**Visit note: feed-axis drive for a machine tool builder**

The customer drives a horizontal ball screw through a toothed belt. He needs an AC servo motor, delivered ready to bolt on with its slide plate and timing pulley. We expect 1,500 a year.

**Duty**
- 50 N m at standstill, 31 N m at 3,000 rpm (9.7 kW), 140 N m peak.
- His inverter has a 600 V link and gives 32 A at stall and 90 A for 0.2 s. It handles stopping; no holding brake is needed.
- Mean belt load on the shaft is 1,200 N. Bearings should last 20,000 h at 3,000 rpm.
- Coolant, oil and chips, 40 °C; IP67. There is no clean air for a fan.

**Must fit**
- Motor flange IEC FF215; shaft end 38 k6 x 80 with key and M12 thread, because the motor is also sold bare.
- Belt H 200 (12.7 mm pitch, 50.8 mm wide), 22 teeth at the motor. The belt's centre is 62 mm in front of the machine wall, and the guard leaves 105 mm.
- Four M10 socket-head screws in the wall. From the motor axis at mid-travel they sit at (97, 105), (-85, 81), (-110, -105) and (97, -105) mm. Belt adjustment is 30 mm along the first direction, by two M6 tensioner screws from the minus side, at 10 and -40 mm across it.
- Existing cables: M40 power plug, 17-pin M23 signal plug, 2,048-period sin/cos feedback.

**Limits**
- 420 mm behind the motor flange.
- Motor body within a 270 mm circle; connectors and lifting point within 170 mm of the axis.
- 50 kg complete, with hoist points front and rear.

**Cost and shop**
- Factory cost below €1,300, with tools paid back in two years.
- We are a motor maker with our own lathes, presses and winding shop. The largest press is 125 t, and two winders are free for this line.

# The design

**What the belt and the torque ask for**

The pulley's pitch radius is 22 x 12.7 / 2π = 44.5 mm. The 140 N m peak therefore pulls 3,150 N, and standstill torque pulls 1,120 N. Belt speed at 3,000 rpm is 14 m/s. The hard cases are the peak pull on an overhung shaft, continuous heat without a fan, and immersion.

**1. Permanent magnets, directly on the shaft**

An induction motor makes heat in its rotor, and in a sealed body that heat must cross the air gap. A 3:1 gearbox would shrink the motor, but it would have to run at 9,000 rpm and would add backlash. I choose an eight-pole permanent-magnet motor without gearing.

**2. A 112 mm rotor, 170 mm long**

Over the magnets the rotor volume is 1.67 litres, so 50 N m needs a shear stress of 50 / (2 x 0.00167) = 15 kPa, reasonable without a fan. A slimmer 90 mm rotor would need a 263 mm core and bring the motor to about 469 mm behind the flange, over the 420 allowed.

**3. Eighteen coils, because two winders must keep up**

Two winders give about 3,400 hours a year, or 2.3 hours a motor. With 36 slots and one coil side in each there are 18 coils, about 7.5 minutes apiece. Whether that covers inserting and connecting them isn't shown; it must be timed on a trial stator. A two-layer winding would double the coils and halve that time. Each coil has 8 turns of seven 1.0 mm wires. At 32 A the density is 32 / 5.5 = 5.8 A/mm². The estimated constant of 1.63 N m/A gives 52 N m.

The stator sees 4 x 50 = 200 Hz, so it is stacked from 340 sheets of 0.5 mm M400-50A. The rotor carries nearly steady flux, so 68 plain 2.5 mm DC01 sheets do. Windows in them save mass.

**4. Magnets under a bandage**

Four rows of eight NdFeB magnets are bonded to the core, the rear two rows turned 2.5° against the front two. A 0.4 mm glass and epoxy bandage holds them. At 3,000 rpm a 46 g magnet pulls about 243 N; spread over a row, the hoop stress is about 18 MPa, where glass banding bears several hundred. The running gap is (114 - 112.8) / 2 = 0.6 mm.

**5. Extruded housing, cast ends**

The housing is 6063-T6 profile, 192 mm square and 240 mm across its bevels. The same section in steel would add about 10 kg and break the 50 kg limit. A cast housing would need a much dearer tool than an extrusion die. The cost aim settles it: profile for the long piece, and gravity dies in A356 for shields, cover and connector hood. Pressure-casting tools are unlikely to pay back in two years at 1,500 motors a year.

The core is shrunk in with 0.25 mm interference. At 150 °C the bore opens by 0.52 mm, enough to drop it in. A C45 key under the connector hood stops the core turning if the motor overheats.

**6. One fixed bearing, one sliding**

The belt's centre is 102 mm in front of the front bearing's centre, and the bearings are 274.5 mm apart. The front bearing takes 3,150 x 376.5 / 274.5 = 4,320 N at peak and 1,650 N on average. A 6208, with a capacity of about 30 kN, gives (30 / 1.65)³ million turns, some 33,000 h. It is clamped in the front shield by a laser-cut cap.

The rear 6207 slides under a wave spring. With aluminium 60 K above assembly temperature and steel alike, the lengths differ by about 0.2 mm; two fixed bearings would have to absorb that.

The C45 shaft is weakest at the 37.5 mm circlip groove: 287 N m of bending gives 55 MPa. The groove's sharp corners at least treble that, and torque comes on top: fatigue under repeated peaks has yet to be worked out before release. Treated as 42 mm throughout, it bows about 0.05 mm between the bearings, against the 0.6 mm gap.

**7. Keeping coolant out**

A fluoroelastomer lip runs on a hardened sleeve at 7.9 m/s. O-rings close both shield joints and the encoder cover. Bonded washers seal the four cap screws, which pass through the front shield. The power receptacle is a sealed type, and both connectors have seals at their bases.

**8. A pulley that reaches past the shaft**

The given belt line puts the teeth from 47 to 101 mm in front of the flange, while the shaft ends at 80. The pulley is therefore recessed 21 mm, and washer and screw lie inside it. No shaft shoulder reaches the pulley, so its retainer is screwed both to the shaft (M12) and to the pulley (three M6), and holds it both ways. The key's straight flank engages over about 22 mm; 7,370 N on 66 mm² is about 112 MPa, against a yield of some 300 MPa in C45.

**9. The motor turned on its plate**

Mounted square, one flange hole would cut into the slot at (-85, 81). I turn the motor 40°, so that its flats face the slots. The plate is 12 mm S235: one diameter of thread for the M12 flange screws, and 3 mm of metal on each side of the M6 edge threads.

**10. Leads and feedback**

Three phase leads and an earth lead rise through one opening under the power connector, which lies low along the housing to keep within 170 mm. The earth has its own screw. A bought encoder sits on a taper in the shaft's end; its spring coupling yields across and along the axis, so it doesn't act as a third bearing. A 4.5 mm harness and the winding sensor's leads go to the M23 socket.

**Making**
- Stamped: stator and rotor sheets, 510,000 and 102,000 a year, which pay for progressive dies. The rotor sheet has about 980 mm of cut edge: 980 x 2.5 x 300 MPa is 735 kN, or 75 t in one stroke, within the 125 t press.
- Gravity die cast, then turned or milled: shields, cover, hood. The castings have draft, mostly 2°.
- Turned: shaft, end plates, bandage rings, sleeve, pulley.
- Laser cut: slide plate, bearing cap, lifting lug, retainer, and the pulley flange discs before pressing.
- Sawn from stock: housing, slot liners, wedges.
- Milled: stator key. Die cut: hood gasket and labels.
- Bought: magnets, wire, bearings, seals, encoder, connectors, fasteners.

**Assembly and service**
1. Wind and impregnate the stator; lower it into the warm housing from the front; fit key and dowels.
2. Clamp the rotor core with tie rods, press it onto the shaft from the rear, bond the magnets, wind the bandage and balance.
3. Fit the rear bearing, then the front shield with its bearing, circlip, sleeve and seal.
4. Guide the rotor in. Its largest ring passes the bore with 0.4 mm a side. An 8 mm key reaches the shield screws through the 14 mm flange holes.
5. Fit the rear shield with spring and O-rings, then encoder, connectors, cover and lug.
6. Add plate and pulley. For service, the encoder comes out from behind once its cover is off; the front shield needs the plate off.

**Check against the brief**
- 50, 31 and 140 N m; 9.7 kW: to be tested. Estimates are 52 N m at 32 A and, before saturation, 147 N m at 90 A. That is only 5% over the peak, and saturation may take more: it must be calculated, and the core lengthened if torque falls short.
- Inverter voltage: to be tested. The motor's own voltage is 3 x 107 = 321 V cold at 3,000 rpm; a 600 V link gives at most 600 / √2 = 424 V, and the winding's drop under load must fit between.
- Heat at 40 °C: to be tested. The wire is class F, but the PET liners are good for only about 130 °C, so the inverter must trip there. If 50 N m needs a hotter winding, the liners must change to a class F material.
- IP67: to be tested.
- Bearing life: met by calculation at 33,000 h without rotor weight, and 23,700 h with 200 N of it all on the front bearing. Grease life at running temperature is to be worked out and tested, and belt preload above the stated mean shortens it.
- Flange, shaft end, belt and cable interfaces: met, with a 180 mm spigot and 215 mm hole circle, 38 k6 x 80 with M12, 22 H teeth centred 62 mm from the wall, and M40 and 17-pin M23 connectors.
- Length behind flange: met, 375.5 mm of 420. Body: met, 242 mm of 270 over its corners.
- Connectors and lifting point: met, 154 mm of 170 at the lug's eye. Pulley front: met, 92 mm of 105 from the wall.
- Adjustment: met, 30 mm. At one end a 16 mm screw head clears the body by only 1.7 mm, so that screw needs a small 18 mm washer. Another screw lies under the power plug and needs a short key.
- Mass: met by estimate, 45 kg of 50; the first motor must be weighed.
- Hoist points: not met. There is a rear lug and an M8 thread on top of the front shield, but its eyebolt isn't supplied. The lug is 39 mm off centre, so the motor hangs slightly turned. The plate, set at 40° to the motor, hangs askew and must be turned by hand to meet the wall. With 45 kg on the hook that can crush a hand. Before release the motor needs hoist points front and rear, within 170 mm of the axis, from which its plate hangs square, and the eyebolt must come with it.
- Factory cost and tool payback: not costed; both must be, against €1,300 and two years, before tools are ordered. Profile, gravity dies, laser-cut plates and the 18-coil winding serve it.
- Other weak spot: the pulley rim is only 3.25 mm thick under its grooves. To thicken it, the 75 mm recess and the 72 mm retainer must be made smaller. Neither point is corrected in the model yet: it still has the off-centre rear lug, the M8 thread without its eyebolt, and this thin rim.

design.py (build123d, millimetres) builds the pieces and their assembly, and ends with product, the parts list, where each made piece names the folder of its shop programs. Its other words: bodies: what moves as one, the first standing still; joins: how the copies of a body hold; joints: a tree, each at 0 in the pose drawn; flexible: thin and springy; cables: drawn only; order: each copy with the way it comes from, and how far; show: about six seconds of the product at work; stands: false if it is held, hung or bolted down; mounted: what a wall, door or bench holds; part_of: the larger machine; in_place: wound, tied or threaded where it sits; carries: the load of its use; yearly: how many are made in a year; spec: the ratings, loads, sizes and flows of such a product; drives: what moves each axis; tools: tool points with their payload; tolerances: datums, sizes and fits that matter, by piece. Part 1 of 2:

FILE: design.py
"""Eight-pole AC servo motor, shaft height 100, 50 N m, with slide plate and timing pulley."""
from functools import cache
from math import acos, cos, degrees, pi, radians, sin, tan

from build123d import *

# Motor frame: z runs along the shaft from the flange face to the rear, y to the connectors.

# Body
SIDE, ACROSS_BEVELS = 192, 240
TOP = SIDE / 2
FRONT_SEAM, REAR_SEAM, BACK = 74, 320, 360
HOUSING_L, REAR_L = REAR_SEAM - FRONT_SEAM, BACK - REAR_SEAM
CORNERS, SIDES = (45, 135, 225, 315), (0, 90, 180, 270)
DRAFT = 2
LEAD = 0.5  # lead-in chamfer of seats and spigots
RING_LEAD = (0.8, 2)  # radial and axial lead-in of a bore that an O-ring enters
PLAY, DOWEL_PLAY = 0.1, 0.04  # on the diameter of a register, and of a dowel in a shield
TAP_DRILL = {3: 2.5, 4: 3.3, 5: 4.2, 6: 5, 8: 6.8, 10: 8.5, 12: 10.2}
PITCH = {3: 0.5, 4: 0.7, 5: 0.8, 6: 1, 8: 1.25, 10: 1.5, 12: 1.75}
CLEAR = {3: 3.4, 4: 4.5, 5: 5.5, 6: 6.6, 8: 9, 10: 11, 12: 14}
RUN_OUT = 2.5  # pitches of drilled hole under a blind thread

# Flange IEC 60072 FF215: spigot 180 j6, four holes of 14
SPIGOT_D, SPIGOT_UNDER, SPIGOT_H, FLANGE_T, BOLT_R = 180, 0.01, 4, 13, 107.5
RECESS_R, RECESS_FLOOR_R, RECESS_Z = 85, 82, 8
SEAL_HUB_R, SEAL_HUB_Z = 38.5, 4
POCKET_FLOOR, POCKET_END, POCKET_FILLETS, POCKET_LEAN = 93.5, 60, (3, 6), 0.8
SEAT_D, SEAT_R, SEAT_DEEP = 63, 128.5, (0.3, 1)  # spot faces under the screw heads in the pockets
FRONT_WEB_Z, FRONT_HUB_R, FRONT_ROOM_R = 15, 52, 83
EYE_Z, EYE_DEPTH, EYE_PAD_R = 32, 15, 11  # M8 for an eyebolt DIN 580, with a pad behind it
CAP_SCREW_R, CAP_SCREW_Z, WASHER_T = 46, 12, 5
SCREW_SEAL = (5.7, 9, 1)  # bonded seal under each cap screw's head

# Housing and shield joints
REGISTER_D, REGISTER_L, REAR_REGISTER_D, EXTRUDED_BORE = 176, 7, 172, 169
HOUSING_WALL, CORNER_WEB, VOID_FROM, VOID_FILLET = 4, 20, 38, 2
SHIELD_SCREW_L, SHIELD_THREAD = 30, 19
RING_CORD, GROOVE_W, GROOVE_DEEP = 2, 2.7, 1.5
DOWEL_D, DOWEL_L, DOWEL_R, DOWEL_AT, DOWEL_DEEP = 5, 12, 95.5, 225, 6

# Bearings ISO 15 (bore, outside, width) and shaft seal DIN 3760
FRONT_BEARING, FRONT_BEARING_Z = (40, 80, 18), 19
REAR_BEARING, REAR_BEARING_Z = (35, 72, 17), 294
FRONT_SEAT_D, REAR_SEAT_D = FRONT_BEARING[1] - 0.015, REAR_BEARING[1] + 0.015
SEAL, SEAL_Z, SEAL_SHOULDER_R = (50, 68, 8), 5, 31
CAP_Z = FRONT_BEARING_Z + FRONT_BEARING[2]
CAP_D, CAP_BORE, CAP_T = 108, 70, 6
HUB_END = CAP_Z - 0.2  # the bearing stands proud, so that the cap clamps it
CLIP_T, CLIP_GROOVE_D, CLIP_GROOVE_W = 1.75, 37.5, 1.85  # DIN 471 for a 40 shaft
SLEEVE_Z, SLEEVE_BORE, SLEEVE_EDGE = 3, FRONT_BEARING[0] - 0.03, 0.8
SLEEVE_L = FRONT_BEARING_Z - CLIP_T - SLEEVE_Z
SPRING_Z, SPRING_GAP, SPRING_T, SPRING_SQUEEZE = REAR_BEARING_Z + REAR_BEARING[2], 3, 0.6, 0.2
SPRING_RADII = (30.5, 35.5)
CREEP_RING_Z, CREEP_GROOVE_D = REAR_BEARING_Z + REAR_BEARING[2] / 2, REAR_BEARING[1] + 2 * GROOVE_DEEP  # an O-ring keeps the sliding ring from creeping

# Rear shield and cover, from the rear seam
REAR_ROOM_R, REAR_WALL, REAR_HUB_R = 81, 6, 43
POT_R, POT_FLOOR, RIB_W = 58, (10, 16), 12
REAR_SCREW_SEAT, REAR_SCREW_POCKET = 15, 18
GROMMET_R, GROMMET_AT, GROMMET_D, GROMMET_BORE = 51, -35, 8, 2.6  # for the temperature sensor's leads
PLUG_AT, PLUG_SIZE = (47, 2), (6, 16, 4.5)
EARTH_R, EARTH_DEPTH, EARTH_SEAT_D = 71, 11, 16
COVER_R, COVER_H, COVER_T, COVER_SCREW_R, COVER_THREAD = 72, 10, 4, 65, 10
COVER_SEAT = COVER_T - 0.5  # the spot faces under its screws

# Stator: 36 slots, 18 coils of 8 turns in three tiers, the short coils reversed, star connected;
# 107 V per 1000 rpm cold, 1.63 N m per ampere warm
SHEET_T, SHEETS, CORE_Z = 0.5, 340, 97
CORE_L = SHEET_T * SHEETS
CORE_END = CORE_Z + CORE_L
STATOR_D, STATOR_BORE, SHRINK = 175, 114, 0.25  # the aluminium housing still grips the core at its running temperature
# A key in the core's notch secures it if the motor overheats; the last sheets
# are stacked half a turn round, so that they close the notch and the key keeps the core on its shoulder
NOTCH_AT, NOTCH_DEEP, NOTCH_PLAY, NOTCH_FILLET, TURNED_SHEETS = 130, 3, 0.2, 0.5, 20
LOCK_W, LOCK_L, LOCK_H, LOCK_PLAY, LOCK_END_PLAY = 8, 24, 12.7, 0.12, 0.5
LOCK_Y, LOCK_Z = STATOR_D / 2 - NOTCH_DEEP, CORE_END - TURNED_SHEETS * SHEET_T - LOCK_END_PLAY - LOCK_L / 2
SLOTS, TOOTH_W, SLOT_MOUTH, SLOT_FILLET = 36, 5.2, 2.8, 1.5
SLOT_PITCH = 360 / SLOTS
SLOT_NECK, SLOT_SHOULDER, SLOT_WEDGE, SLOT_ROOT = 58, 59.5, 60.5, 76.5
LINER_T, LINER_OUT = 0.5, 2.5
COILS = [(first + half, last + half) for half in (0, SLOTS // 2) for first, last in ((0, 4), (5, 8), (9, 13))]
TIERS = {"U": (77, 84, 3, 13), "V": (70, 79, 14, 25), "W": (60.5, 69.5, 14, 25)}  # end turns: radii, then distances from the core
FIRST_SLOT = {"U": 0, "V": 12, "W": 6}
BUNDLE_W, JUMPER = 4.4, 3.5
END_TURNS = TIERS["W"][3]
SENSOR_AT, STAR_AT, SPLICE_R, SPLICE_L = 10, 230, 74.5, 16

# Shaft end DIN 748: 38 k6 x 80, centre thread M12, key DIN 6885 A 10 x 8 x 70
END_D, END_L, END_THREAD, CENTRE_D = 38, 80, 28, 15
KEY_W, KEY_H, KEY_L, KEY_DEEP, HUB_KEY_DEEP = 10, 8, 70, 5, 3.3
COLLAR_D, CORE_SEAT_D, NECK_D, SHAFT_END, SHOULDER_FILLET = 50, 44, 42, 316, 0.4
TAPER_D, TAPER_L, TAPER, TAPER_THREAD = 9.25, 10, 0.1, 27  # encoder taper 1:10

# Rotor: eight poles, north and south in turn, in four rows; the rear two are staggered against the front two
ROTOR_D, ROTOR_PRESS = 102, 0.06
ROTOR_SHEET_T = 2.5
ROTOR_STACK = round(CORE_L / ROTOR_SHEET_T)
CORE_WAY_W, CORE_WAY_DEEP, TONGUE_PLAY = 8, 3, 0.2  # a tongue of each sheet lies in this groove of the shaft
CORE_WAY_Z = (CORE_Z - 0.5, REAR_BEARING_Z + 1)  # centres of its ends; it runs out behind the neck
WINDOW_RADII, SPOKE_W, WINDOW_FILLET = (27, 42), 11, 3
TIE_R, TIE_L, TIE_NUT_H = 35, 196, 5
POLES, ROWS, STAGGER = 8, 4, 2.5
ROW_PITCH, ROW_GAP = CORE_L / ROWS, 0.5  # the core is stacked to length within half a sheet; resin fills the gaps between the rows
MAGNET_T, MAGNET_EDGE, MAGNET_ARC, MAGNET_L = 5, 1.9, 40, ROW_PITCH - ROW_GAP
END_PLATE_D, END_PLATE_T, END_RIM_L, END_RIM_T = 109, 6, 12, 5
BANDAGE_T, BANDAGE_NECK = 0.4, 3
BAND_RING_D, BAND_RING_L, BAND_RING_EDGE = 113.2, 8, 0.3
BAND_LIP_BORE, BAND_LIP_T, BAND_SHRINK = 104, 1, 0.1
BAND_RING_BORE = END_PLATE_D + 2 * BANDAGE_T - BAND_SHRINK

# Pulley ISO 5294 22 H 200, for a belt of 12.7 pitch
TEETH, PULLEY_D, GROOVE_DEPTH, GROOVE_ROOT, GROOVE_FILLET, FLANK = 22, 87.6, 3.05, 4.2, 1.5, 20
TIP_FILLET = 1.6
PULLEY_Z, PULLEY_W, PULLEY_BORE = -101, 54, END_D + 0.02
SHOULDER_D, SHOULDER_L, STAKE = 80, 2.5, 1
PULLEY_RECESS_D, PULLEY_FLOOR = 75, -END_L - PULLEY_Z
RIM_D, RIM_T, RIM_FLAT_D, RIM_FLARE, RIM_BORE = 102, 1.5, 89, 1.5, SHOULDER_D + 0.4
RETAINER_D, RETAINER_T, RETAINER_R, RETAINER_THREAD = 72, 5, 27, 14
RETAINER_AT = (60, 180, 300)

# Slide plate, about the motor's axis
PLATE_X, PLATE_H, PLATE_T, PLATE_CUT = (-140, 128), 250, 12, (54, 60)
PLATE_SLOTS = ((97, 105), (-85, 81), (-110, -105), (97, -105))
PLATE_SLOT_W, PLATE_TRAVEL, PLATE_BORE = 11, 30, SPIGOT_D + 0.15
PLATE_LEAD = 0.8  # clears the radius at the spigot's root
TENSIONER_Y, TENSIONER_THREAD, TENSIONER_SINK = (10, -40), 14, 8

# Lifting lug and labels
LUG_X, LUG_Y, LUG_L, LUG_T, LUG_THREAD = -39, 84, 47, 5, 17
LUG_EYE_D, LUG_EYE_R, LUG_FOOT_R = 20, 17, 11
RATING_SIZE, RATING_AT, LABEL_SIDE, LABEL_AT, FOIL_T = (75, 25), (42, 113), 32, (-8, 156), 0.25

# Power connector, size 1.5 (M40 x 1.5); sizes along it count from the front of its base
HOOD_Z, BASE_L, BASE_W, BASE_T = 223, 89, 80, 8
BARREL_R, BARREL_H, BARREL_X, BARREL_FILLET = 22, 27, (3, 88), 5
HOOD_ROOM_X, HOOD_WALL, NOSE_X, NOSE_R = (14, 81), 4, 4.5, 22.5
HOOD_SCREWS = [(x, y) for x in (10, BASE_L - 10) for y in (-32, 32)]  # sunk in the base
HOOD_SEAT, HOOD_THREAD = 3.8, 9.5
RECEPTACLE_THREAD, RECEPTACLE_D, RECEPTACLE_L, RECEPTACLE_TAIL = 32, 40, 21, 8
CONTACTS = {"U": (-9, 1), "V": (0, 8), "W": (9, 1), "earth": (0, -7)}
BRAKE_CONTACTS, CONTACT_TAIL = ((-8, -7.5), (8, -7.5)), 14
NOSE_RING_BORE = 35  # O-ring in the receptacle's collar
INSERT_D, INSERT_RING_Z = RECEPTACLE_D - 5, -6  # an O-ring seals the insert in its shell
LATCH_AT, LATCH_ARC, LATCH_SLIT_ARC = (50, 130, 270), 22, 5  # three arms in the insert's tail latch behind the shell
LATCH_T, LATCH_SLIT, LATCH_BARB, LATCH_PLAY = 1.2, 1, 0.5, 0.1
GASKET_X, GASKET_SIZE, GASKET_WEB, GASKET_T, GASKET_SEAT = 45, (82, 50), 4.5, 2, 1.6
OPENING_Z, OPENING_SIZE = 284, (30, 34)  # lead opening under the connector

# Signal socket (M23 x 1) and encoder
SOCKET_X, SOCKET_Z, SOCKET_H, SOCKET_REACH, SOCKET_HOLES, SOCKET_WAY = 44, 343, 21, 32, 22.6, 18
SOCKET_FLANGE, SOCKET_FLANGE_T, SOCKET_SEAT, SOCKET_THREAD = 28, 3, 1, 7
SOCKET_WAY_L = 74  # straight into the encoder's pot, and wide enough for the harness's plug
ENCODER_Z, ENCODER_SEAT_D, ENCODER_D = SHAFT_END - TAPER_L, 65, 56
ENCODER_SPREAD = ENCODER_SEAT_D + 0.1
ENCODER_RING, ENCODER_RING_T, ENCODER_SCREW, ENCODER_BOARD, ENCODER_L = (13, 28), 0.8, 35, 36, 52
# The encoder's body rides on the shaft alone; its spring coupling keeps it from turning, but yields across and along the axis
COUPLING_Z, COUPLING_T, COUPLING_BORE = 12, 0.3, 52
LEAF_R, LEAF_ARC, LEAF_FOOT = 29.7, 14, (23, 27)

MOTOR_ROLL, KEY_AT = 40, -14
MOTOR = Plane((0, 0, PLATE_H / 2), x_dir=(0, cos(radians(MOTOR_ROLL)), -sin(radians(MOTOR_ROLL))), z_dir=(1, 0, 0)).location
ROTOR = MOTOR * Rot(0, 0, KEY_AT)
FLIP = Rot(180, 0, 0)


def polar(r, angle):
    return r * cos(radians(angle)), r * sin(radians(angle))


def lean(depth):
    return depth * tan(radians(DRAFT))


def half_section(points, fillets=()):
    """Half a round piece as (radius, z) corners; fillets are (corner's number, radius)."""
    with BuildSketch(Plane.XZ) as section:
        Polygon(*points, align=None)
        for k, radius in fillets:
            fillet(section.vertices().sort_by_distance((*points[k], 0))[0], radius)
    return section.sketch


def ring_section(bore, outside, z0, z1, edge=0):
    with BuildSketch(Plane.XZ) as section:
        with Locations((bore / 2, z0)):
            Rectangle((outside - bore) / 2, z1 - z0, align=Align.MIN)
        if edge:
            chamfer([v for v in section.vertices() if v.X > 0.01], edge)
    return section.sketch


def groove_sides(middle):
    return middle - GROOVE_W / 2, middle + GROOVE_W / 2


def seal_groove(spigot_d, middle):
    return ring_section(spigot_d - 2 * GROOVE_DEEP, spigot_d + 1, *groove_sides(middle))


def body_outline(inset=0):
    with BuildSketch() as outline:
        Rectangle(SIDE - 2 * inset, SIDE - 2 * inset)
        Rectangle(ACROSS_BEVELS - 2 * inset, ACROSS_BEVELS - 2 * inset, rotation=45, mode=Mode.INTERSECT)
    return outline.sketch


@cache
def blind_hole(d, depth, drill_d, drill_depth):
    """A finished hole from z = 0 downward, with the drilled hole and its point beneath."""
    with BuildPart() as hole:
        point = drill_d / 2 * tan(radians(20))
        revolve(half_section([(0, 0), (0, -drill_depth - point), (drill_d / 2, -drill_depth), (drill_d / 2, -depth), (d / 2, -depth), (d / 2, 0)]), Axis.Z)
    return hole.part


def tapped(d, depth):
    return blind_hole(d, depth, TAP_DRILL[d], depth + RUN_OUT * PITCH[d])


def dowel_hole(play=0):
    return blind_hole(DOWEL_D + play, DOWEL_DEEP + 1, DOWEL_D - 0.2, DOWEL_DEEP + 2)


def on_top(x, z):
    """A place on the connector face, its z pointing out and its x to the rear."""
    return Plane((x, TOP, z), x_dir=(0, 0, 1), z_dir=(0, 1, 0)).location


def corner_pocket(angle):
    """The section of a spanner pocket, in the plane through the axis and a corner."""
    out, front, rear = ACROSS_BEVELS / 2 + 1, FLANGE_T + SEAT_DEEP[0], POCKET_END - SEAT_DEEP[1]
    with BuildSketch(Plane.XZ.rotated((0, 0, angle))) as pocket:
        Polygon((POCKET_FLOOR, front + POCKET_LEAN), (out, front), (out, rear), (POCKET_FLOOR, rear - POCKET_LEAN), align=None)
        for z, radius in zip((FLANGE_T, POCKET_END), POCKET_FILLETS):
            fillet(pocket.vertices().sort_by_distance((POCKET_FLOOR, z, 0))[0], radius)
    return pocket.sketch


def front_recess(stock=0):
    mouth = -SPIGOT_H - stock
    mouth_r = RECESS_R + stock * (RECESS_R - RECESS_FLOOR_R) / (RECESS_Z + SPIGOT_H)
    return half_section([(0, mouth), (mouth_r, mouth), (RECESS_FLOOR_R, RECESS_Z), (SEAL_HUB_R + 0.5, RECESS_Z),
                         (SEAL_HUB_R - stock / 8, SEAL_HUB_Z - stock), (0, SEAL_HUB_Z - stock)], [(2, 2), (3, 1.5)])


def front_room(stock=0):
    end = FRONT_SEAM + REGISTER_L
    return half_section([(0, HUB_END + stock), (FRONT_HUB_R - lean(stock), HUB_END + stock), (FRONT_HUB_R + lean(HUB_END - FRONT_WEB_Z), FRONT_WEB_Z),
                         (FRONT_ROOM_R - lean(end - FRONT_WEB_Z), FRONT_WEB_Z), (FRONT_ROOM_R + lean(stock), end + stock), (0, end + stock)], [(2, 4), (3, 4)])


def eye_pad():
    """A round rib on the wall, from the web to behind the eyebolt's thread."""
    foot, end = FRONT_WEB_Z - 1, EYE_Z + EYE_PAD_R
    with BuildPart() as pad:
        revolve(half_section([(0, foot), (EYE_PAD_R + lean(end - foot), foot), (EYE_PAD_R, end), (0, end)], [(2, 4)]), Axis.Z)
    return Pos(0, FRONT_ROOM_R + 1) * Rot(0, 0, 90) * pad.part


def make_front_shield():
    end, seat_r, seal_r = FRONT_SEAM + REGISTER_L, FRONT_SEAT_D / 2, SEAL[1] / 2
    spigot_r, register_r = (SPIGOT_D - SPIGOT_UNDER) / 2, (REGISTER_D - PLAY) / 2
    with BuildPart() as shield:
        extrude(body_outline(), FRONT_SEAM)
        revolve(half_section([(0, -SPIGOT_H), (spigot_r - LEAD, -SPIGOT_H), (spigot_r, LEAD - SPIGOT_H), (spigot_r, 0), (0, 0)]), Axis.Z)
        revolve(half_section([(0, FRONT_SEAM), (register_r, FRONT_SEAM), (register_r, end - LEAD), (register_r - LEAD, end), (0, end)]), Axis.Z)
        for room in (front_recess(), front_room(), seal_groove(REGISTER_D, FRONT_SEAM + REGISTER_L / 2)):
            revolve(room, Axis.Z, mode=Mode.SUBTRACT)
        add(eye_pad())
        # Seal seat 68 H8 and bearing seat 80 M7, with a shoulder between them
        revolve(half_section([(0, SEAL_HUB_Z), (seal_r + LEAD, SEAL_HUB_Z), (seal_r, SEAL_HUB_Z + 2 * LEAD), (seal_r, SEAL_Z + SEAL[2]),
                              (SEAL_SHOULDER_R, SEAL_Z + SEAL[2]), (SEAL_SHOULDER_R, FRONT_BEARING_Z), (seat_r, FRONT_BEARING_Z),
                              (seat_r, HUB_END - LEAD), (seat_r + LEAD, HUB_END), (0, HUB_END)]), Axis.Z, mode=Mode.SUBTRACT)
        for angle in CORNERS:
            extrude(corner_pocket(angle), TOP / 2, both=True, mode=Mode.SUBTRACT)
        with Locations((0, 0, (FLANGE_T + POCKET_END) / 2)), PolarLocations(SEAT_R, 4, 45):
            Cylinder(SEAT_D / 2, POCKET_END - FLANGE_T, mode=Mode.SUBTRACT)
        with PolarLocations(BOLT_R, 4, 45):
            Hole(CLEAR[10] / 2)
        with Locations((0, 0, FLANGE_T)), PolarLocations(BOLT_R, 4, 45):
            Hole(CLEAR[12] / 2, FLANGE_T)
        with Locations((0, 0, RECESS_Z)), PolarLocations(CAP_SCREW_R, 4, 45), Locations(FLIP):
            CounterBoreHole(CLEAR[5] / 2, 5, CAP_SCREW_Z + SCREW_SEAL[2] - RECESS_Z)
        with Locations(on_top(0, EYE_Z)):
            add(tapped(8, EYE_DEPTH), mode=Mode.SUBTRACT)
        with Locations((*polar(DOWEL_R, DOWEL_AT), FRONT_SEAM)):
            add(dowel_hole(DOWEL_PLAY), mode=Mode.SUBTRACT)
    return shield.part


def housing_profile(bore):
    """The extruded section: two voids beside each corner's screw web."""
    with BuildSketch() as voids:
        add(body_outline(HOUSING_WALL))
        Circle(STATOR_D / 2 + HOUSING_WALL, mode=Mode.SUBTRACT)
        for angle in (0, 90):
            Rectangle(2 * SIDE, 2 * VOID_FROM, rotation=angle, mode=Mode.SUBTRACT)
            Rectangle(2 * SIDE, CORNER_WEB, rotation=angle + 45, mode=Mode.SUBTRACT)
        fillet(voids.vertices(), VOID_FILLET)
    with BuildSketch() as profile:
        add(body_outline())
        Circle(bore / 2, mode=Mode.SUBTRACT)
        add(voids.sketch, mode=Mode.SUBTRACT)
    return profile.sketch


def housing_bore():
    """Front register, stator seat with its shoulder, and rear register."""
    front, seat, rear, shoulder = REGISTER_D / 2, (STATOR_D - SHRINK) / 2, REAR_REGISTER_D / 2, CORE_END - FRONT_SEAM
    return [(front + RING_LEAD[0], 0), (front, RING_LEAD[1]), (front, 2 * REGISTER_L), (seat, 2 * REGISTER_L + 2), (seat, shoulder), (rear, shoulder),
            (rear, HOUSING_L - RING_LEAD[1]), (rear + RING_LEAD[0], HOUSING_L)]


def make_housing():
    with BuildPart() as housing:
        extrude(housing_profile(EXTRUDED_BORE), HOUSING_L)
        revolve(half_section([(0, 0), *housing_bore(), (0, HOUSING_L)]), Axis.Z, mode=Mode.SUBTRACT)
        for z, way in ((0, FLIP), (HOUSING_L, Rot())):
            with Locations((0, 0, z)), PolarLocations(BOLT_R, 4, 45), Locations(way):
                add(tapped(10, SHIELD_THREAD), mode=Mode.SUBTRACT)
            with Locations(Pos(*polar(DOWEL_R, DOWEL_AT), z) * way):
                add(dowel_hole(-0.02), mode=Mode.SUBTRACT)
        with BuildSketch(on_top(0, OPENING_Z - FRONT_SEAM)):
            RectangleRounded(OPENING_SIZE[1], OPENING_SIZE[0], 6)
            with Locations((LOCK_Z - OPENING_Z, 0)):
                SlotOverall(LOCK_L, LOCK_W)
        extrude(amount=-TOP / 4, mode=Mode.SUBTRACT)
        with Locations(on_top(0, HOOD_Z - FRONT_SEAM)), Locations(*HOOD_SCREWS):
            add(tapped(4, HOOD_THREAD), mode=Mode.SUBTRACT)
    return housing.part


def rear_blank(stock=0):
    """The rear shield before its holes, or with stock as cast: a ribbed dish with the bearing hub in front and the encoder's pot behind."""
    floor, nose, mouth = REAR_L - REAR_WALL, REAR_BEARING_Z - 1 - REAR_SEAM - stock, -REGISTER_L - stock
    pot_r, register_r, rib_h = POT_R + REAR_WALL, (REAR_REGISTER_D - PLAY) / 2 + stock, floor - POT_FLOOR[0]
    edge = [(register_r - 0.3, mouth)] if stock else [(register_r - LEAD, mouth), (register_r, mouth + LEAD)]
    with BuildPart() as blank:
        extrude(Pos(0, 0, -stock) * body_outline(), REAR_L + 2 * stock)
        revolve(half_section([(0, mouth), *edge, (register_r, -stock), (TOP - 1, -stock), (TOP - 1, 1), (0, 1)], [(2, 2)] if stock else []), Axis.Z)
        revolve(half_section([(0, mouth), (REAR_ROOM_R + lean(stock), mouth), (REAR_ROOM_R - lean(floor + REGISTER_L), floor), (pot_r + lean(rib_h), floor),
                              (pot_r, POT_FLOOR[0]), (0, POT_FLOOR[0])], [(2, 3), (3, 3)]), Axis.Z, mode=Mode.SUBTRACT)
        hub_r = REAR_HUB_R - lean(stock)
        revolve(half_section([(0, nose), (hub_r, nose), (hub_r + lean(POT_FLOOR[0] - nose), POT_FLOOR[0]), (POT_R, POT_FLOOR[0]), (POT_R, floor), (0, floor)], [(2, 1.5)]), Axis.Z)
        for angle in SIDES:
            with BuildSketch(Plane.YZ.rotated((0, 0, angle)).offset(POT_R)):
                Polygon((-RIB_W / 2, POT_FLOOR[0]), (RIB_W / 2, POT_FLOOR[0]), (RIB_W / 2 + lean(rib_h + 1), floor + 1), (-RIB_W / 2 - lean(rib_h + 1), floor + 1), align=None)
            extrude(amount=REAR_ROOM_R + 2 - POT_R)
    return blank.part


def make_rear_shield():
    nose, shoulder = REAR_BEARING_Z - 1 - REAR_SEAM, SPRING_Z + SPRING_GAP - REAR_SEAM
    seat_r, ring_r = REAR_SEAT_D / 2, ENCODER_SEAT_D / 2
    with BuildPart() as shield:
        add(rear_blank())
        # Sliding bearing seat 72 H7, encoder seat 65 H7 and the cover's register
        revolve(half_section([(0, nose), (seat_r + LEAD, nose), (seat_r, nose + LEAD), (seat_r, shoulder), (ring_r, shoulder), (ring_r, POT_FLOOR[1] - LEAD),
                              (ring_r + LEAD, POT_FLOOR[1]), (POT_R, POT_FLOOR[1]), (POT_R, REAR_L - RING_LEAD[1]), (POT_R + RING_LEAD[0], REAR_L),
                              (0, REAR_L)]), Axis.Z, mode=Mode.SUBTRACT)
        revolve(seal_groove(REAR_REGISTER_D, -REGISTER_L / 2), Axis.Z, mode=Mode.SUBTRACT)
        revolve(ring_section(ENCODER_SEAT_D, CREEP_GROOVE_D, *groove_sides(CREEP_RING_Z - REAR_SEAM)), Axis.Z, mode=Mode.SUBTRACT)
        with Locations((0, 0, REAR_L)):
            with PolarLocations(BOLT_R, 4, 45):
                CounterBoreHole(CLEAR[10] / 2, REAR_SCREW_POCKET / 2, REAR_L - REAR_SCREW_SEAT)
            with PolarLocations(COVER_SCREW_R, 4):
                add(tapped(5, COVER_THREAD), mode=Mode.SUBTRACT)
            with Locations((LUG_X, LUG_Y)):
                add(tapped(8, LUG_THREAD), mode=Mode.SUBTRACT)
        with Locations((*polar(GROMMET_R, GROMMET_AT), POT_FLOOR[1])):
            Hole(GROMMET_D / 2, REAR_WALL + 1)
        with Locations(Pos(0, EARTH_R, POT_FLOOR[0] + 0.5) * FLIP):
            add(tapped(5, EARTH_DEPTH), mode=Mode.SUBTRACT)
            Cylinder(EARTH_SEAT_D / 2, 1, align=(Align.CENTER, Align.CENTER, Align.MIN), mode=Mode.SUBTRACT)
        with Locations(Pos(*polar(DOWEL_R, DOWEL_AT)) * FLIP):
            add(dowel_hole(DOWEL_PLAY), mode=Mode.SUBTRACT)
        seat = on_top(SOCKET_X, SOCKET_Z - REAR_SEAM) * Pos(0, 0, -SOCKET_SEAT)
        with BuildSketch(seat):
            RectangleRounded(SOCKET_FLANGE + 1, SOCKET_FLANGE + 1, 3.5)
        extrude(amount=SOCKET_SEAT, mode=Mode.SUBTRACT)
        with Locations(seat):
            Hole(SOCKET_WAY / 2, SOCKET_WAY_L)
            with GridLocations(SOCKET_HOLES, SOCKET_HOLES, 2, 2):
                add(tapped(3, SOCKET_THREAD), mode=Mode.SUBTRACT)
    return shield.part


def cover_section(stock=0):
    spigot_r, mouth, inner_r = POT_R - PLAY / 2 + stock, -REGISTER_L - stock, POT_R - 5
    edge = [(spigot_r - 0.3, mouth)] if stock else [(spigot_r - LEAD, mouth), (spigot_r, mouth + LEAD)]
    return half_section([(0, COVER_H), (0, COVER_H - COVER_T), (inner_r - 1, COVER_H - COVER_T), (inner_r + stock / 13, mouth), *edge, (spigot_r, -stock),
                         (COVER_R + stock, -stock), (COVER_R + 0.8 * stock, COVER_T), (POT_R, COVER_T), (POT_R - 1, COVER_H)], [(2, 3), (-1, 3), (-2, 1.5), *([(5, 2)] if stock else [])])


def make_encoder_cover():
    with BuildPart() as cover:
        revolve(cover_section(), Axis.Z)
        revolve(seal_groove(2 * POT_R, -REGISTER_L / 2), Axis.Z, mode=Mode.SUBTRACT)
        with Locations((0, 0, COVER_T)), PolarLocations(COVER_SCREW_R, 4):
            CounterBoreHole(CLEAR[5] / 2, 5, COVER_T - COVER_SEAT)
    return cover.part


def make_bearing_cap():
    with BuildPart() as cap:
        with BuildSketch():
            Circle(CAP_D / 2)
            Circle(CAP_BORE / 2, mode=Mode.SUBTRACT)
        extrude(amount=CAP_T)
        with PolarLocations(CAP_SCREW_R, 4, 45):
            Hole(5 / 2)
    return cap.part


def slot_half(r, inset=0):
    """Half a slot's width between two parallel-sided teeth."""
    return r * tan(pi / SLOTS) - (TOOTH_W / 2 + inset) / cos(pi / SLOTS)


def slot_section(mouth, inset=0):
    """A slot along +x, from the corners of its mouth to its rounded root."""
    side = [*mouth, (SLOT_ROOT - inset, slot_half(SLOT_ROOT - inset, inset))]
    with BuildSketch() as slot:
        Polygon(*[(x, -y) for x, y in side], *side[::-1], align=None)
        fillet(slot.vertices().group_by(Axis.X)[-1], SLOT_FILLET - inset)
    return slot.sketch


def slot_mouth():
    return [(STATOR_BORE / 2 - 1, SLOT_MOUTH / 2), (SLOT_NECK, SLOT_MOUTH / 2), (SLOT_SHOULDER, slot_half(SLOT_SHOULDER))]


def lined_slot(inset):
    return slot_section([(SLOT_WEDGE, slot_half(SLOT_WEDGE, inset))], inset)


def key_notch():
    with BuildSketch() as notch:
        with PolarLocations(STATOR_D / 2, 1, NOTCH_AT):
            RectangleRounded(2 * NOTCH_DEEP, LOCK_W + NOTCH_PLAY, NOTCH_FILLET)
    return notch.sketch


def make_stator_key():  # dropped in through the housing's wall, and kept down by the connector hood
    with BuildPart() as key:
        with BuildSketch():
            SlotOverall(LOCK_L - LOCK_PLAY, LOCK_W - LOCK_PLAY)
        extrude(amount=LOCK_H)
    return key.part


def make_stator_lamination():  # insulated on both faces by bonding varnish
    with BuildPart() as sheet:
        with BuildSketch():
            Circle(STATOR_D / 2)
            Circle(STATOR_BORE / 2, mode=Mode.SUBTRACT)
            with PolarLocations(0, SLOTS):
                add(slot_section(slot_mouth()), mode=Mode.SUBTRACT)
            add(key_notch(), mode=Mode.SUBTRACT)
        extrude(amount=SHEET_T)
    return sheet.part


def make_slot_liner():
    with BuildPart() as liner:
        with BuildSketch():
            add(lined_slot(0))
            add(lined_slot(LINER_T), mode=Mode.SUBTRACT)
        extrude(amount=CORE_L + 2 * LINER_OUT)
    return liner.part


def wedge_corners():
    side = [*slot_mouth()[1:], (SLOT_WEDGE, slot_half(SLOT_WEDGE))]
    return [*[(x, -y) for x, y in side], *side[::-1]]


def make_slot_wedge():
    with BuildPart() as wedge:
        with BuildSketch():
            Polygon(*wedge_corners(), align=None)
        extrude(amount=CORE_L)
    return wedge.part


def make_winding(phase):
    """One phase: six coils in series, each drawn as its bundle of wires; the jumpers between them are drawn as one ring at each end"""
    r0, r1, near, far = TIERS[phase]
    root = SLOT_ROOT - LINER_T
    knee = {"U": [(SLOT_WEDGE, near), (r1, near), (r1, far), (SLOT_WEDGE + 9, far)],
            "V": [(SLOT_WEDGE, 3), (root, 3), (root, near), (r1, near), (r1, far), (r0, far), (r0, near)],
            "W": [(SLOT_WEDGE, 3), (root, 3), (r1, near - 1), (r1, far), (r0, far)]}[phase]
    with BuildPart() as ends:
        revolve(ring_section(2 * (r1 - JUMPER), 2 * r1 - 1, near + 1, near + 1 + JUMPER), Axis.Z)
        for first, last in COILS:
            bridge = ring_section(2 * r0, 2 * r1, near, far, 0.8)
            revolve(Rot(0, 0, first * SLOT_PITCH) * bridge, Axis.Z, (last - first) * SLOT_PITCH)
            for slot in (first, last):
                revolve(Rot(0, 0, slot * SLOT_PITCH - degrees(BUNDLE_W / 2 / SLOT_WEDGE)) * half_section(knee), Axis.Z, degrees(BUNDLE_W / SLOT_WEDGE))
    with BuildPart() as winding:
        with BuildSketch(Plane.XY.offset(-3)):
            with Locations(*[Rot(0, 0, slot * SLOT_PITCH) for coil in COILS for slot in coil]):
                add(lined_slot(LINER_T))
        extrude(amount=CORE_L + 6)
        add([Pos(0, 0, CORE_L) * ends.part, ends.part.mirror(Plane.XY)])
    return winding.part


def make_end_turn_wrap():  # between the outer tier and the housing's rear bore, open at the top for a lead
    r = TIERS["U"][1]
    with BuildPart() as tape:
        revolve(Rot(0, 0, 100) * ring_section(2 * r, 2 * (r + LINER_T), TIERS["U"][2] - 2, TIERS["U"][3] + 2), Axis.Z, 340)
    return tape.part


def make_phase_separator():  # open at the top for the leads
    with BuildPart() as tape:
        revolve(Rot(0, 0, 110) * ring_section(2 * TIERS["W"][1], 2 * TIERS["V"][0], 0, END_TURNS - TIERS["V"][2]), Axis.Z, 320)
    return tape.part


def shaft_outline():
    """Shaft end, front journal, collar, core seat, neck and rear journal; the k fits stand 0.01 over."""
    end, front, collar, seat, neck, rear = END_D / 2 + 0.005, FRONT_BEARING[0] / 2 + 0.005, COLLAR_D / 2, CORE_SEAT_D / 2 + ROTOR_PRESS / 2, NECK_D / 2, REAR_BEARING[0] / 2 + 0.005
    seat_from, seat_to = CORE_Z - END_PLATE_T, CORE_END + END_PLATE_T + 1
    return [(end - 1, -END_L), (end, 1 - END_L), (end, 0), (front - 0.3, 0), (front, 2 * LEAD), (front, CAP_Z), (collar - LEAD, CAP_Z), (collar, CAP_Z + LEAD),
            (collar, seat_from), (seat, seat_from), (seat, seat_to), (neck, seat_to + 4), (neck, REAR_BEARING_Z), (rear, REAR_BEARING_Z),
            (rear, SHAFT_END - 2), (rear - 1, SHAFT_END)]


def make_shaft():
    with BuildPart() as shaft:
        revolve(half_section([(0, -END_L), *shaft_outline(), (0, SHAFT_END)], [(k, SHOULDER_FILLET) for k in (3, 6, 10, 14)]), Axis.Z)
        revolve(ring_section(CLIP_GROOVE_D, COLLAR_D, FRONT_BEARING_Z - CLIP_GROOVE_W, FRONT_BEARING_Z), Axis.Z, mode=Mode.SUBTRACT)
        with BuildSketch(Plane.YZ.offset(END_D / 2 - KEY_DEEP)), Locations((0, -END_L / 2)):
            SlotOverall(KEY_L, KEY_W, rotation=90)
        extrude(amount=KEY_H, mode=Mode.SUBTRACT)
        with BuildSketch(Plane.YZ.offset(CORE_SEAT_D / 2 - CORE_WAY_DEEP)), Locations((0, sum(CORE_WAY_Z) / 2)):
            SlotCenterToCenter(CORE_WAY_Z[1] - CORE_WAY_Z[0], CORE_WAY_W, rotation=90)
        extrude(amount=2 * CORE_WAY_DEEP, mode=Mode.SUBTRACT)
        with Locations(Pos(0, 0, -END_L) * FLIP):
            add(tapped(12, END_THREAD), mode=Mode.SUBTRACT)
            CounterSinkHole(TAP_DRILL[12] / 2, CENTRE_D / 2, END_THREAD, 60)
        with Locations((0, 0, SHAFT_END)):
            add(tapped(5, TAPER_THREAD), mode=Mode.SUBTRACT)
            Cone((TAPER_D - TAPER * (TAPER_L + 2)) / 2, TAPER_D / 2, TAPER_L + 2, align=(Align.CENTER, Align.CENTER, Align.MAX), mode=Mode.SUBTRACT)
    return shaft.part


def rotor_windows():
    with BuildSketch() as windows:
        Circle(WINDOW_RADII[1])
        Circle(WINDOW_RADII[0], mode=Mode.SUBTRACT)
        for angle in (0, 90):
            Rectangle(ROTOR_D, SPOKE_W, rotation=angle, mode=Mode.SUBTRACT)
        fillet(windows.vertices(), WINDOW_FILLET)
    return windows.sketch


def make_rotor_lamination():  # plain sheet, since it carries the magnets' steady flux
    with BuildPart() as sheet:
        with BuildSketch():
            Circle(ROTOR_D / 2)
            Circle(CORE_SEAT_D / 2, mode=Mode.SUBTRACT)
            with Locations((CORE_SEAT_D / 2, 0)):
                RectangleRounded(2 * (CORE_WAY_DEEP - TONGUE_PLAY), CORE_WAY_W - TONGUE_PLAY, 0.5)
            add(rotor_windows(), mode=Mode.SUBTRACT)
            with PolarLocations(TIE_R, 4):
                Circle(CLEAR[5] / 2, mode=Mode.SUBTRACT)
        extrude(amount=ROTOR_SHEET_T)
    return sheet.part


def make_rotor_end_plate():  # its rim carries the bandage's edge and is drilled to balance the rotor
    bore, rim = CORE_SEAT_D / 2, END_PLATE_D / 2
    with BuildPart() as plate:
        revolve(half_section([(bore, LEAD), (bore + LEAD, 0), (rim, 0), (rim, END_RIM_L), (rim - END_RIM_T, END_RIM_L), (rim - END_RIM_T, END_PLATE_T),
                              (bore + LEAD, END_PLATE_T), (bore, END_PLATE_T - LEAD)], [(5, 0.4)]), Axis.Z)
        with PolarLocations(TIE_R, 4):
            Hole(CLEAR[5] / 2)
    return plate.part


def make_magnet():
    seat, half = ROTOR_D / 2, MAGNET_ARC / 2
    with BuildPart() as magnet:
        with BuildSketch():
            with BuildLine():
                inner = ThreePointArc(polar(seat, half), polar(seat, 0), polar(seat, -half))
                outer = ThreePointArc(polar(seat + MAGNET_EDGE, -half), polar(seat + MAGNET_T, 0), polar(seat + MAGNET_EDGE, half))
                Line(inner @ 1, outer @ 0)
                Line(outer @ 1, inner @ 0)
            make_face()
        extrude(amount=MAGNET_L)
    return magnet.part


def make_bandage():
    neck, crown = END_PLATE_D / 2, ROTOR_D / 2 + MAGNET_T
    inside = [(neck, -END_RIM_L), (neck, -BANDAGE_NECK), (crown, 0), (crown, CORE_L), (neck, CORE_L + BANDAGE_NECK), (neck, CORE_L + END_RIM_L)]
    with BuildPart() as bandage:
        revolve(half_section([*[(r + BANDAGE_T, z) for r, z in inside], *inside[::-1]]), Axis.Z)
    return bandage.part


def make_bandage_ring():  # shrunk on until its lip meets the end plate's rim, and bonded there
    bore, rim, lip, edge, end = BAND_RING_BORE / 2, BAND_RING_D / 2, BAND_LIP_BORE / 2, BAND_RING_EDGE, BAND_RING_L + BAND_LIP_T
    with BuildPart() as ring:
        revolve(half_section([(bore, edge), (bore + edge, 0), (rim - edge, 0), (rim, edge), (rim, end - edge), (rim - edge, end), (lip, end),
                              (lip, BAND_RING_L), (bore, BAND_RING_L)]), Axis.Z)
    return ring.part


def make_seal_sleeve():
    with BuildPart() as sleeve:
        revolve(ring_section(SLEEVE_BORE, SEAL[0], 0, SLEEVE_L, SLEEVE_EDGE), Axis.Z)
    return sleeve.part


def belt_groove():
    root, rise = PULLEY_D / 2 - GROOVE_DEPTH, GROOVE_DEPTH + 1
    side = [(root, GROOVE_ROOT / 2), (root + rise, GROOVE_ROOT / 2 + rise * tan(radians(FLANK)))]
    with BuildSketch() as groove:
        Polygon(*[(x, -y) for x, y in side], *side[::-1], align=None)
        fillet(groove.vertices().group_by(Axis.X)[0], GROOVE_FILLET)
    return groove.sketch


def pulley_teeth():
    with BuildSketch() as teeth:
        Circle(PULLEY_D / 2)
        with PolarLocations(0, TEETH):
            add(belt_groove(), mode=Mode.SUBTRACT)
        fillet([v for v in teeth.vertices() if Vector(v).length > PULLEY_D / 2 - 0.1], TIP_FILLET)
    return teeth.sketch


def make_pulley(staked=True):
    """z = 0 is the front end of the teeth. A lip at each end is rolled out over its flange."""
    bore, recess, seat, tip = PULLEY_BORE / 2, PULLEY_RECESS_D / 2, SHOULDER_D / 2, PULLEY_D / 2
    spare = (SHOULDER_L - RIM_T) * ((seat + STAKE) ** 2 - seat ** 2) / (seat ** 2 - recess ** 2)
    lip = [(recess, SHOULDER_L), (seat + STAKE, SHOULDER_L), (seat + STAKE, RIM_T), (seat, RIM_T)] if staked else [(recess, SHOULDER_L + spare), (seat, SHOULDER_L + spare)]
    lip += [(seat, 0), (tip, 0)]
    with BuildPart() as pulley:
        revolve(half_section([(bore, PULLEY_FLOOR), (recess, PULLEY_FLOOR), *[(r, -z) for r, z in lip], *[(r, PULLEY_W + z) for r, z in lip[::-1]],
                              (recess, PULLEY_W), (bore + 1, PULLEY_W), (bore, PULLEY_W - 1)]), Axis.Z)
        with BuildSketch():
            Circle(tip + 1)
            add(pulley_teeth(), rotation=180 / TEETH, mode=Mode.SUBTRACT)
            Rectangle(END_D / 2 + HUB_KEY_DEEP, KEY_W, align=(Align.MIN, Align.CENTER))
        extrude(amount=PULLEY_W, dir=(0, 0, 1), mode=Mode.SUBTRACT)
        with Locations(*[Pos(*polar(RETAINER_R, a), PULLEY_FLOOR) * FLIP for a in RETAINER_AT]):
            add(tapped(6, RETAINER_THREAD), mode=Mode.SUBTRACT)
    return pulley.part


def make_pulley_flange():
    inside = [(RIM_BORE / 2, 0), (RIM_FLAT_D / 2, 0), (RIM_D / 2, RIM_FLARE)]
    with BuildPart() as flange:
        revolve(half_section([*inside, *[(r, z + RIM_T) for r, z in inside[::-1]]], [(1, 5 * RIM_T), (4, 4 * RIM_T)]), Axis.Z)
    return flange.part


def make_pulley_retainer():  # screwed to both the shaft's end and the pulley
    with BuildPart() as disc:
        with BuildSketch():
            Circle(RETAINER_D / 2)
        extrude(amount=RETAINER_T)
        Hole(CLEAR[12] / 2)
        with Locations(*[polar(RETAINER_R, a) for a in RETAINER_AT]):
            Hole(CLEAR[6] / 2)
    return disc.part


def plate_corners():
    (x0, x1), y = PLATE_X, PLATE_H / 2
    return [(x0, -y), (x1, -y), (x1, y), (x0 + PLATE_CUT[0], y), (x0, y - PLATE_CUT[1])]


def make_slide_plate():
    with BuildPart() as plate:
        with BuildSketch():
            Polygon(*plate_corners(), align=None)
            Circle(PLATE_BORE / 2, mode=Mode.SUBTRACT)  # 180 E9 for the FF215 spigot
            with Locations(*PLATE_SLOTS):
                SlotCenterToCenter(PLATE_TRAVEL, PLATE_SLOT_W, mode=Mode.SUBTRACT)
        extrude(amount=PLATE_T)
        with Locations((0, 0, PLATE_T)):
            CounterSinkHole(PLATE_BORE / 2, PLATE_BORE / 2 + PLATE_LEAD, counter_sink_angle=90)
        with PolarLocations(BOLT_R, 4, 45 - MOTOR_ROLL):
            Hole(12 / 2)
        with Locations(*[Pos(PLATE_X[0], y, PLATE_T / 2) * Rot(0, -90, 0) for y in TENSIONER_Y]):
            add(tapped(6, TENSIONER_THREAD), mode=Mode.SUBTRACT)
            CounterSinkHole(TAP_DRILL[6] / 2, TENSIONER_SINK / 2, TENSIONER_THREAD, 90)
    return plate.part


def make_lifting_lug():
    splay = degrees(acos((LUG_FOOT_R - LUG_EYE_R) / LUG_L))
    with BuildPart() as lug:
        with BuildSketch():
            with BuildLine():
                eye = CenterArc((0, LUG_L), LUG_EYE_R, 90 - splay, 2 * splay)
                foot = CenterArc((0, 0), LUG_FOOT_R, 90 + splay, 360 - 2 * splay)
                Line(eye @ 1, foot @ 0)
                Line(foot @ 1, eye @ 0)
            make_face()
        extrude(amount=LUG_T)
        Hole(CLEAR[8] / 2)
        with Locations((0, LUG_L)):
            Hole(LUG_EYE_D / 2)
    return lug.part


def barrel(radius, x0, x1, rear_fillet, foot):
    """The connector's round-backed body along x, with draft on its sides and ends."""
    top = BARREL_H + radius + 1
    y, z = polar(radius, DRAFT)
    with BuildPart() as body:
        with BuildSketch(Plane.YZ.offset(x0 - 1)):
            with BuildLine():
                back = ThreePointArc((y, BARREL_H + z), (0, BARREL_H + radius), (-y, BARREL_H + z))
                wide = y + lean(BARREL_H + z - foot)
                Polyline(back @ 1, (-wide, foot), (wide, foot), back @ 0)
            make_face()
        extrude(amount=x1 - x0 + 2)
        with BuildSketch(Plane.XZ):
            Polygon((x0 + lean(foot), foot), (x1 - lean(foot), foot), (x1 - lean(top), top), (x0 + lean(top), top), align=None)
        extrude(amount=BASE_W, both=True, mode=Mode.INTERSECT)
        fillet([e for e in body.faces().sort_by(Axis.X)[-1].edges() if e.center().Z > foot + 1], rear_fillet)
    return body.part


def hood_room():
    return barrel(BARREL_R - HOOD_WALL, *HOOD_ROOM_X, 3, -2)


def hood_blank(stock=0):
    with BuildPart() as hood:
        with BuildSketch(Plane.XY.offset(-stock)), Locations((BASE_L / 2, 0)):
            RectangleRounded(BASE_L, BASE_W, 3)
        extrude(amount=BASE_T + stock, taper=DRAFT)
        add(barrel(BARREL_R, BARREL_X[0] - 1, BARREL_X[1], BARREL_FILLET, 1))
    return hood.part


def make_connector_hood():
    with BuildPart() as hood:
        add(hood_blank())
        add(hood_room(), mode=Mode.SUBTRACT)
        with BuildSketch(Plane.YZ), Locations((0, BARREL_H)):
            Circle(NOSE_R)
        extrude(amount=NOSE_X, mode=Mode.SUBTRACT)
        with BuildSketch(Plane.YZ), Locations((0, BARREL_H)):
            Circle(RECEPTACLE_THREAD / 2)
        extrude(amount=HOOD_ROOM_X[0] + 3, mode=Mode.SUBTRACT)
        with BuildSketch(), Locations((GASKET_X, 0)):
            RectangleRounded(GASKET_SIZE[0] + 1, GASKET_SIZE[1] + 1, 6.5)
        extrude(amount=GASKET_SEAT, mode=Mode.SUBTRACT)
        with Locations((0, 0, BASE_T)), Locations(*HOOD_SCREWS):
            CounterBoreHole(CLEAR[4] / 2, 4, BASE_T - HOOD_SEAT)
    return hood.part


def make_hood_gasket():
    with BuildPart() as gasket:
        with BuildSketch():
            RectangleRounded(*GASKET_SIZE, 6)
            RectangleRounded(*[size - 2 * GASKET_WEB for size in GASKET_SIZE], 2, mode=Mode.SUBTRACT)
        extrude(amount=GASKET_T)
    return gasket.part


def make_rating_plate():
    with BuildPart() as foil:
        with BuildSketch():
            RectangleRounded(*RATING_SIZE, 1)
        extrude(amount=FOIL_T)
    return foil.part


def make_warning_label():
    with BuildPart() as foil:
        with BuildSketch() as outline:
            RegularPolygon(LABEL_SIDE / 2 / cos(radians(30)), 3, rotation=90)
            fillet(outline.vertices(), 1)
        extrude(amount=FOIL_T)
    return foil.part


# Bought parts
SOCKET_HEAD = {3: (5.5, 2.5), 4: (7, 3), 5: (8.5, 4), 8: (13, 6)}  # ISO 4762: head, key
WEDGE_WASHER, LUG_WASHER, RIBBED_WASHER = (13, 19.5, 2.5), (8.7, 13.5, 2.5), (5.3, 9, 0.6)  # lock washers: bore, outside, thickness


def shank_section(d, length):
    tip = min(0.6, 0.12 * d)
    return half_section([(0, -length), (d / 2 - tip, -length), (d / 2, tip - length), (d / 2, 0), (0, 0)])


def make_cap_screw(d, length):
    head, key = SOCKET_HEAD[d]
    with BuildPart() as screw:
        revolve(shank_section(d, length), Axis.Z)
        revolve(half_section([(0, 0), (head / 2, 0), (head / 2, 0.9 * d), (head / 2 - 0.09 * d, d), (0, d)]), Axis.Z)
        with BuildSketch(Plane.XY.offset(d)):
            RegularPolygon(key / 2, 6, major_radius=False)
        extrude(amount=-0.55 * d, mode=Mode.SUBTRACT)
    return screw.part


def make_low_head_screw():  # DIN 6912 M10 x 30
    with BuildPart() as screw:
        revolve(shank_section(10, SHIELD_SCREW_L), Axis.Z)
        revolve(half_section([(0, 0), (8, 0), (8, 5.7), (7.2, 6.5), (0, 6.5)]), Axis.Z)
        with BuildSketch(Plane.XY.offset(6.5)):
            RegularPolygon(4, 6, major_radius=False)
        extrude(amount=-3.5, mode=Mode.SUBTRACT)
    return screw.part


def make_button_screw():  # ISO 7380 M6 x 16
    with BuildPart() as screw:
        revolve(shank_section(6, 16), Axis.Z)
        revolve(half_section([(0, 0), (5.25, 0), (5.25, 0.5), (3.8, 3.3), (0, 3.3)], [(3, 2.8)]), Axis.Z)
        with BuildSketch(Plane.XY.offset(3.3)):
            RegularPolygon(2, 6, major_radius=False)
        extrude(amount=-2, mode=Mode.SUBTRACT)
    return screw.part


def hexagon(flats, height):
    r = flats / 2
    with BuildPart() as head:
        with BuildSketch():
            RegularPolygon(r, 6, major_radius=False, rotation=30)
        extrude(amount=height)
        revolve(half_section([(0, 0), (0.95 * r, 0), (1.2 * r, 0.15 * r), (1.2 * r, height - 0.15 * r), (0.95 * r, height), (0, height)]), Axis.Z, mode=Mode.INTERSECT)
    return head.part


def make_hex_screw(length):  # ISO 4017 M12
    with BuildPart() as screw:
        add(hexagon(18, 7.5))
        revolve(shank_section(12, length), Axis.Z)
    return screw.part


def make_tie_nut():  # ISO 7042 M5
    with BuildPart() as nut:
        add(hexagon(8, TIE_NUT_H))
        Hole(5 / 2)
    return nut.part


def make_tie_rod():
    with BuildPart() as rod:
        revolve(shank_section(5, TIE_L), Axis.Z)
    return rod.part


def make_plain_round(bore, outside, length, edge=0):
    with BuildPart() as piece:
        revolve(ring_section(bore, outside, 0, length, edge), Axis.Z)
    return piece.part


def make_key():
    with BuildPart() as key:
        with BuildSketch(Plane.YZ):
            SlotOverall(KEY_L, KEY_W, rotation=90)
        extrude(amount=KEY_H)
    return key.part


def make_circlip():
    with BuildPart() as clip:
        with BuildSketch():
            with Locations((-0.8, 0)):
                Circle(CLIP_GROOVE_D / 2 + 3.6)
            with Locations((22, 4), (22, -4)):
                Circle(3)
                Circle(1.25, mode=Mode.SUBTRACT)
            Circle(CLIP_GROOVE_D / 2, mode=Mode.SUBTRACT)
            Rectangle(30, 3, align=(Align.MIN, Align.CENTER), mode=Mode.SUBTRACT)
        extrude(amount=CLIP_T)
    return clip.part

def make_bearing_ring(size, outer):
    """The inner ring with its raceway, or the outer ring with its nine balls and two shields."""
    bore, outside, width = size
    middle, depth = (bore + outside) / 2, (outside - bore) / 2
    land, lip, ball = middle - 0.4 * depth, middle + 0.4 * depth, 0.3 * depth
    with BuildPart() as ring:
        revolve(ring_section(lip, outside, 0, width, 0.8) if outer else ring_section(bore, land, 0, width, 0.8), Axis.Z)
        with BuildSketch(Plane.XZ), Locations((middle / 2, width / 2)):
            Circle(ball - 0.2 if outer else ball + 0.02)
        revolve(axis=Axis.Z, mode=Mode.SUBTRACT)
        if outer:
            with Locations((0, 0, width / 2)), PolarLocations(middle / 2, 9, 20):
                Sphere(ball, rotation=(0, 0, 180))
            for z in (1, width - 2):
                revolve(ring_section(land + 0.1, lip + 1, z, z + 1), Axis.Z)
    return ring.part


def make_wave_spring():
    swing = (SPRING_GAP + SPRING_SQUEEZE - SPRING_T) / 2
    with BuildLine() as rims:
        for r in SPRING_RADII:
            Spline(*[(*polar(r, a), swing * (1 - cos(radians(4 * a)))) for a in range(0, 360, 15)], periodic=True)
    with BuildPart() as spring:
        add(Solid.extrude(Face.make_surface_from_curves(*rims.edges()), (0, 0, SPRING_T)))
    return spring.part


def make_shaft_seal():  # fitted with its open side outward, toward water and oil
    lip, case, width = SEAL[0] / 2 - 0.3, SEAL[1] / 2 + 0.1, SEAL[2]
    with BuildPart() as seal:
        revolve(half_section([(lip + 0.5, 0), (lip + 2, 0), (lip + 3, 0.8), (case - 3, 0.8), (case - 2.5, 0), (case, 0), (case, width - 1), (case - 0.6, width),
                              (case - 2, width), (case - 2, 2.5), (lip + 3, 2.5), (lip + 3, width - 1), (lip + 1, width - 1), (lip, width - 2.5), (lip + 1.2, 2)]), Axis.Z)
    return seal.part


def make_o_ring(bore):
    with BuildPart() as ring:
        Torus((bore + RING_CORD) / 2, RING_CORD / 2)
    return ring.part


def make_grommet():
    with BuildPart() as grommet:
        revolve(ring_section(GROMMET_BORE, GROMMET_D + 1, -2, REAR_WALL + 2), Axis.Z)
        revolve(ring_section(GROMMET_D, GROMMET_D + 3, 0, REAR_WALL), Axis.Z, mode=Mode.SUBTRACT)
    return grommet.part


def make_sensor_plug():  # both halves, mated
    with BuildPart() as plug:
        Box(*PLUG_SIZE, align=(Align.CENTER, Align.CENTER, Align.MIN))
        with Locations((0, 0, PLUG_SIZE[2])):
            Box(PLUG_SIZE[0] / 2, PLUG_SIZE[1] / 2, 2)  # the latch
    return plug.part


def make_receptacle_shell():  # z = 0 on the hood's nose, the mouth toward -z
    r, tail = RECEPTACLE_D / 2, RECEPTACLE_THREAD / 2
    with BuildPart() as shell:
        revolve(half_section([(INSERT_D / 2, RING_LEAD[1] - RECEPTACLE_L), (INSERT_D / 2 + RING_LEAD[0], -RECEPTACLE_L), (r - 0.8, -RECEPTACLE_L), (r, 0.8 - RECEPTACLE_L),
                              (r, -8), (r - 1.2, -7), (r - 1.2, -4.5), (BARREL_R, -4.5), (BARREL_R, 0),
                              (tail, 0), (tail, RECEPTACLE_TAIL), (13, RECEPTACLE_TAIL), (13, -3), (INSERT_D / 2, -3)]), Axis.Z)
        middle = NOSE_RING_BORE + RING_CORD
        revolve(ring_section(middle - GROOVE_W, middle + GROOVE_W, -GROOVE_DEEP, 0), Axis.Z, mode=Mode.SUBTRACT)
    return shell.part


def make_receptacle_insert():
    r, tail, root, catch, end = INSERT_D / 2, 13, -3, RECEPTACLE_TAIL + LATCH_PLAY, RECEPTACLE_TAIL + 3
    slit = ring_section(2 * (tail - LATCH_T - LATCH_SLIT), INSERT_D, root, end)
    arm = half_section([(tail - LATCH_T, root), (tail, root), (tail, catch), (tail + LATCH_BARB, catch), (tail, end), (tail - LATCH_T, end)])
    with BuildPart() as insert:
        revolve(half_section([(0, -9), (r - 1.2, -9), (r - 1.2, 2 - RECEPTACLE_L), (r, 2 - RECEPTACLE_L), (r, root), (tail, root), (tail, end), (0, end)]), Axis.Z)
        revolve(seal_groove(INSERT_D, INSERT_RING_Z), Axis.Z, mode=Mode.SUBTRACT)
        for angle in LATCH_AT:
            revolve(Rot(0, 0, angle - LATCH_ARC / 2 - LATCH_SLIT_ARC) * slit, Axis.Z, LATCH_ARC + 2 * LATCH_SLIT_ARC, mode=Mode.SUBTRACT)
            revolve(Rot(0, 0, angle - LATCH_ARC / 2) * arm, Axis.Z, LATCH_ARC)
        with Locations((0, 2 - r, -14)):
            Box(2.5, 2.5, 10)  # the key that clocks the plug
        with Locations(*CONTACTS.values()):
            Hole(3.6 / 2)
        with Locations(*BRAKE_CONTACTS):
            Hole(2 / 2)
    return insert.part


def make_contact(d):
    with BuildPart() as pin:
        revolve(half_section([(0, -15), (d / 2, -15), (d / 2, CONTACT_TAIL), (0, CONTACT_TAIL)], [(1, 0.4 * d)]), Axis.Z)
    return pin.part


def make_signal_socket():  # angled, on a square flange; its mouth looks across the motor
    mouth = Plane((0, -SOCKET_REACH, SOCKET_H), x_dir=(1, 0, 0), z_dir=(0, 1, 0))
    with BuildPart() as socket:
        with BuildSketch():
            RectangleRounded(SOCKET_FLANGE, SOCKET_FLANGE, 3)
            with GridLocations(SOCKET_HOLES, SOCKET_HOLES, 2, 2):
                Circle(CLEAR[3] / 2, mode=Mode.SUBTRACT)
        extrude(amount=SOCKET_FLANGE_T)
        revolve(half_section([(0, 0), (10.5, 0), (10.5, SOCKET_H + 11), (0, SOCKET_H + 11)], [(2, 3)]), Axis.Z)
        with BuildSketch(mouth):
            Circle(8)
        extrude(amount=SOCKET_REACH - 2)
        with BuildSketch(mouth):
            Circle(23 / 2)
        extrude(amount=17)
        with BuildSketch(mouth):
            Circle(10)
        extrude(amount=12, mode=Mode.SUBTRACT)
    return socket.part


def make_signal_insert():
    with BuildPart() as insert:
        revolve(half_section([(0, 0), (10, 0), (10, 11), (9, 11), (9, 4), (0, 4)]), Axis.Z)
        with BuildSketch(Plane.XY.offset(4)):
            for r, count in ((6.5, 11), (3.3, 5), (0, 1)):
                with PolarLocations(r, count):
                    Circle(0.5)
        extrude(amount=5)
    return insert.part


def make_earth_lug():  # right-angle ring lug
    with BuildPart() as lug:
        with BuildSketch():
            Circle(5)
            Rectangle(4.5, 7.5, align=(Align.CENTER, Align.MIN))
        extrude(amount=1)
        Hole(5.3 / 2)
        with BuildSketch(Plane.XY.offset(0.7)), Locations((0, 8)):
            Circle(3)
        extrude(amount=11)
    return lug.part


def make_encoder_body():
    r = ENCODER_D / 2
    with BuildPart() as body:
        revolve(half_section([(6.03, ENCODER_RING[0]), (r, ENCODER_RING[0]), (r, ENCODER_RING[1]), (26.5, ENCODER_RING[1]), (26.5, ENCODER_BOARD),
                              (23, ENCODER_BOARD), (23, 30), (6.03, 30)]), Axis.Z)
    return body.part
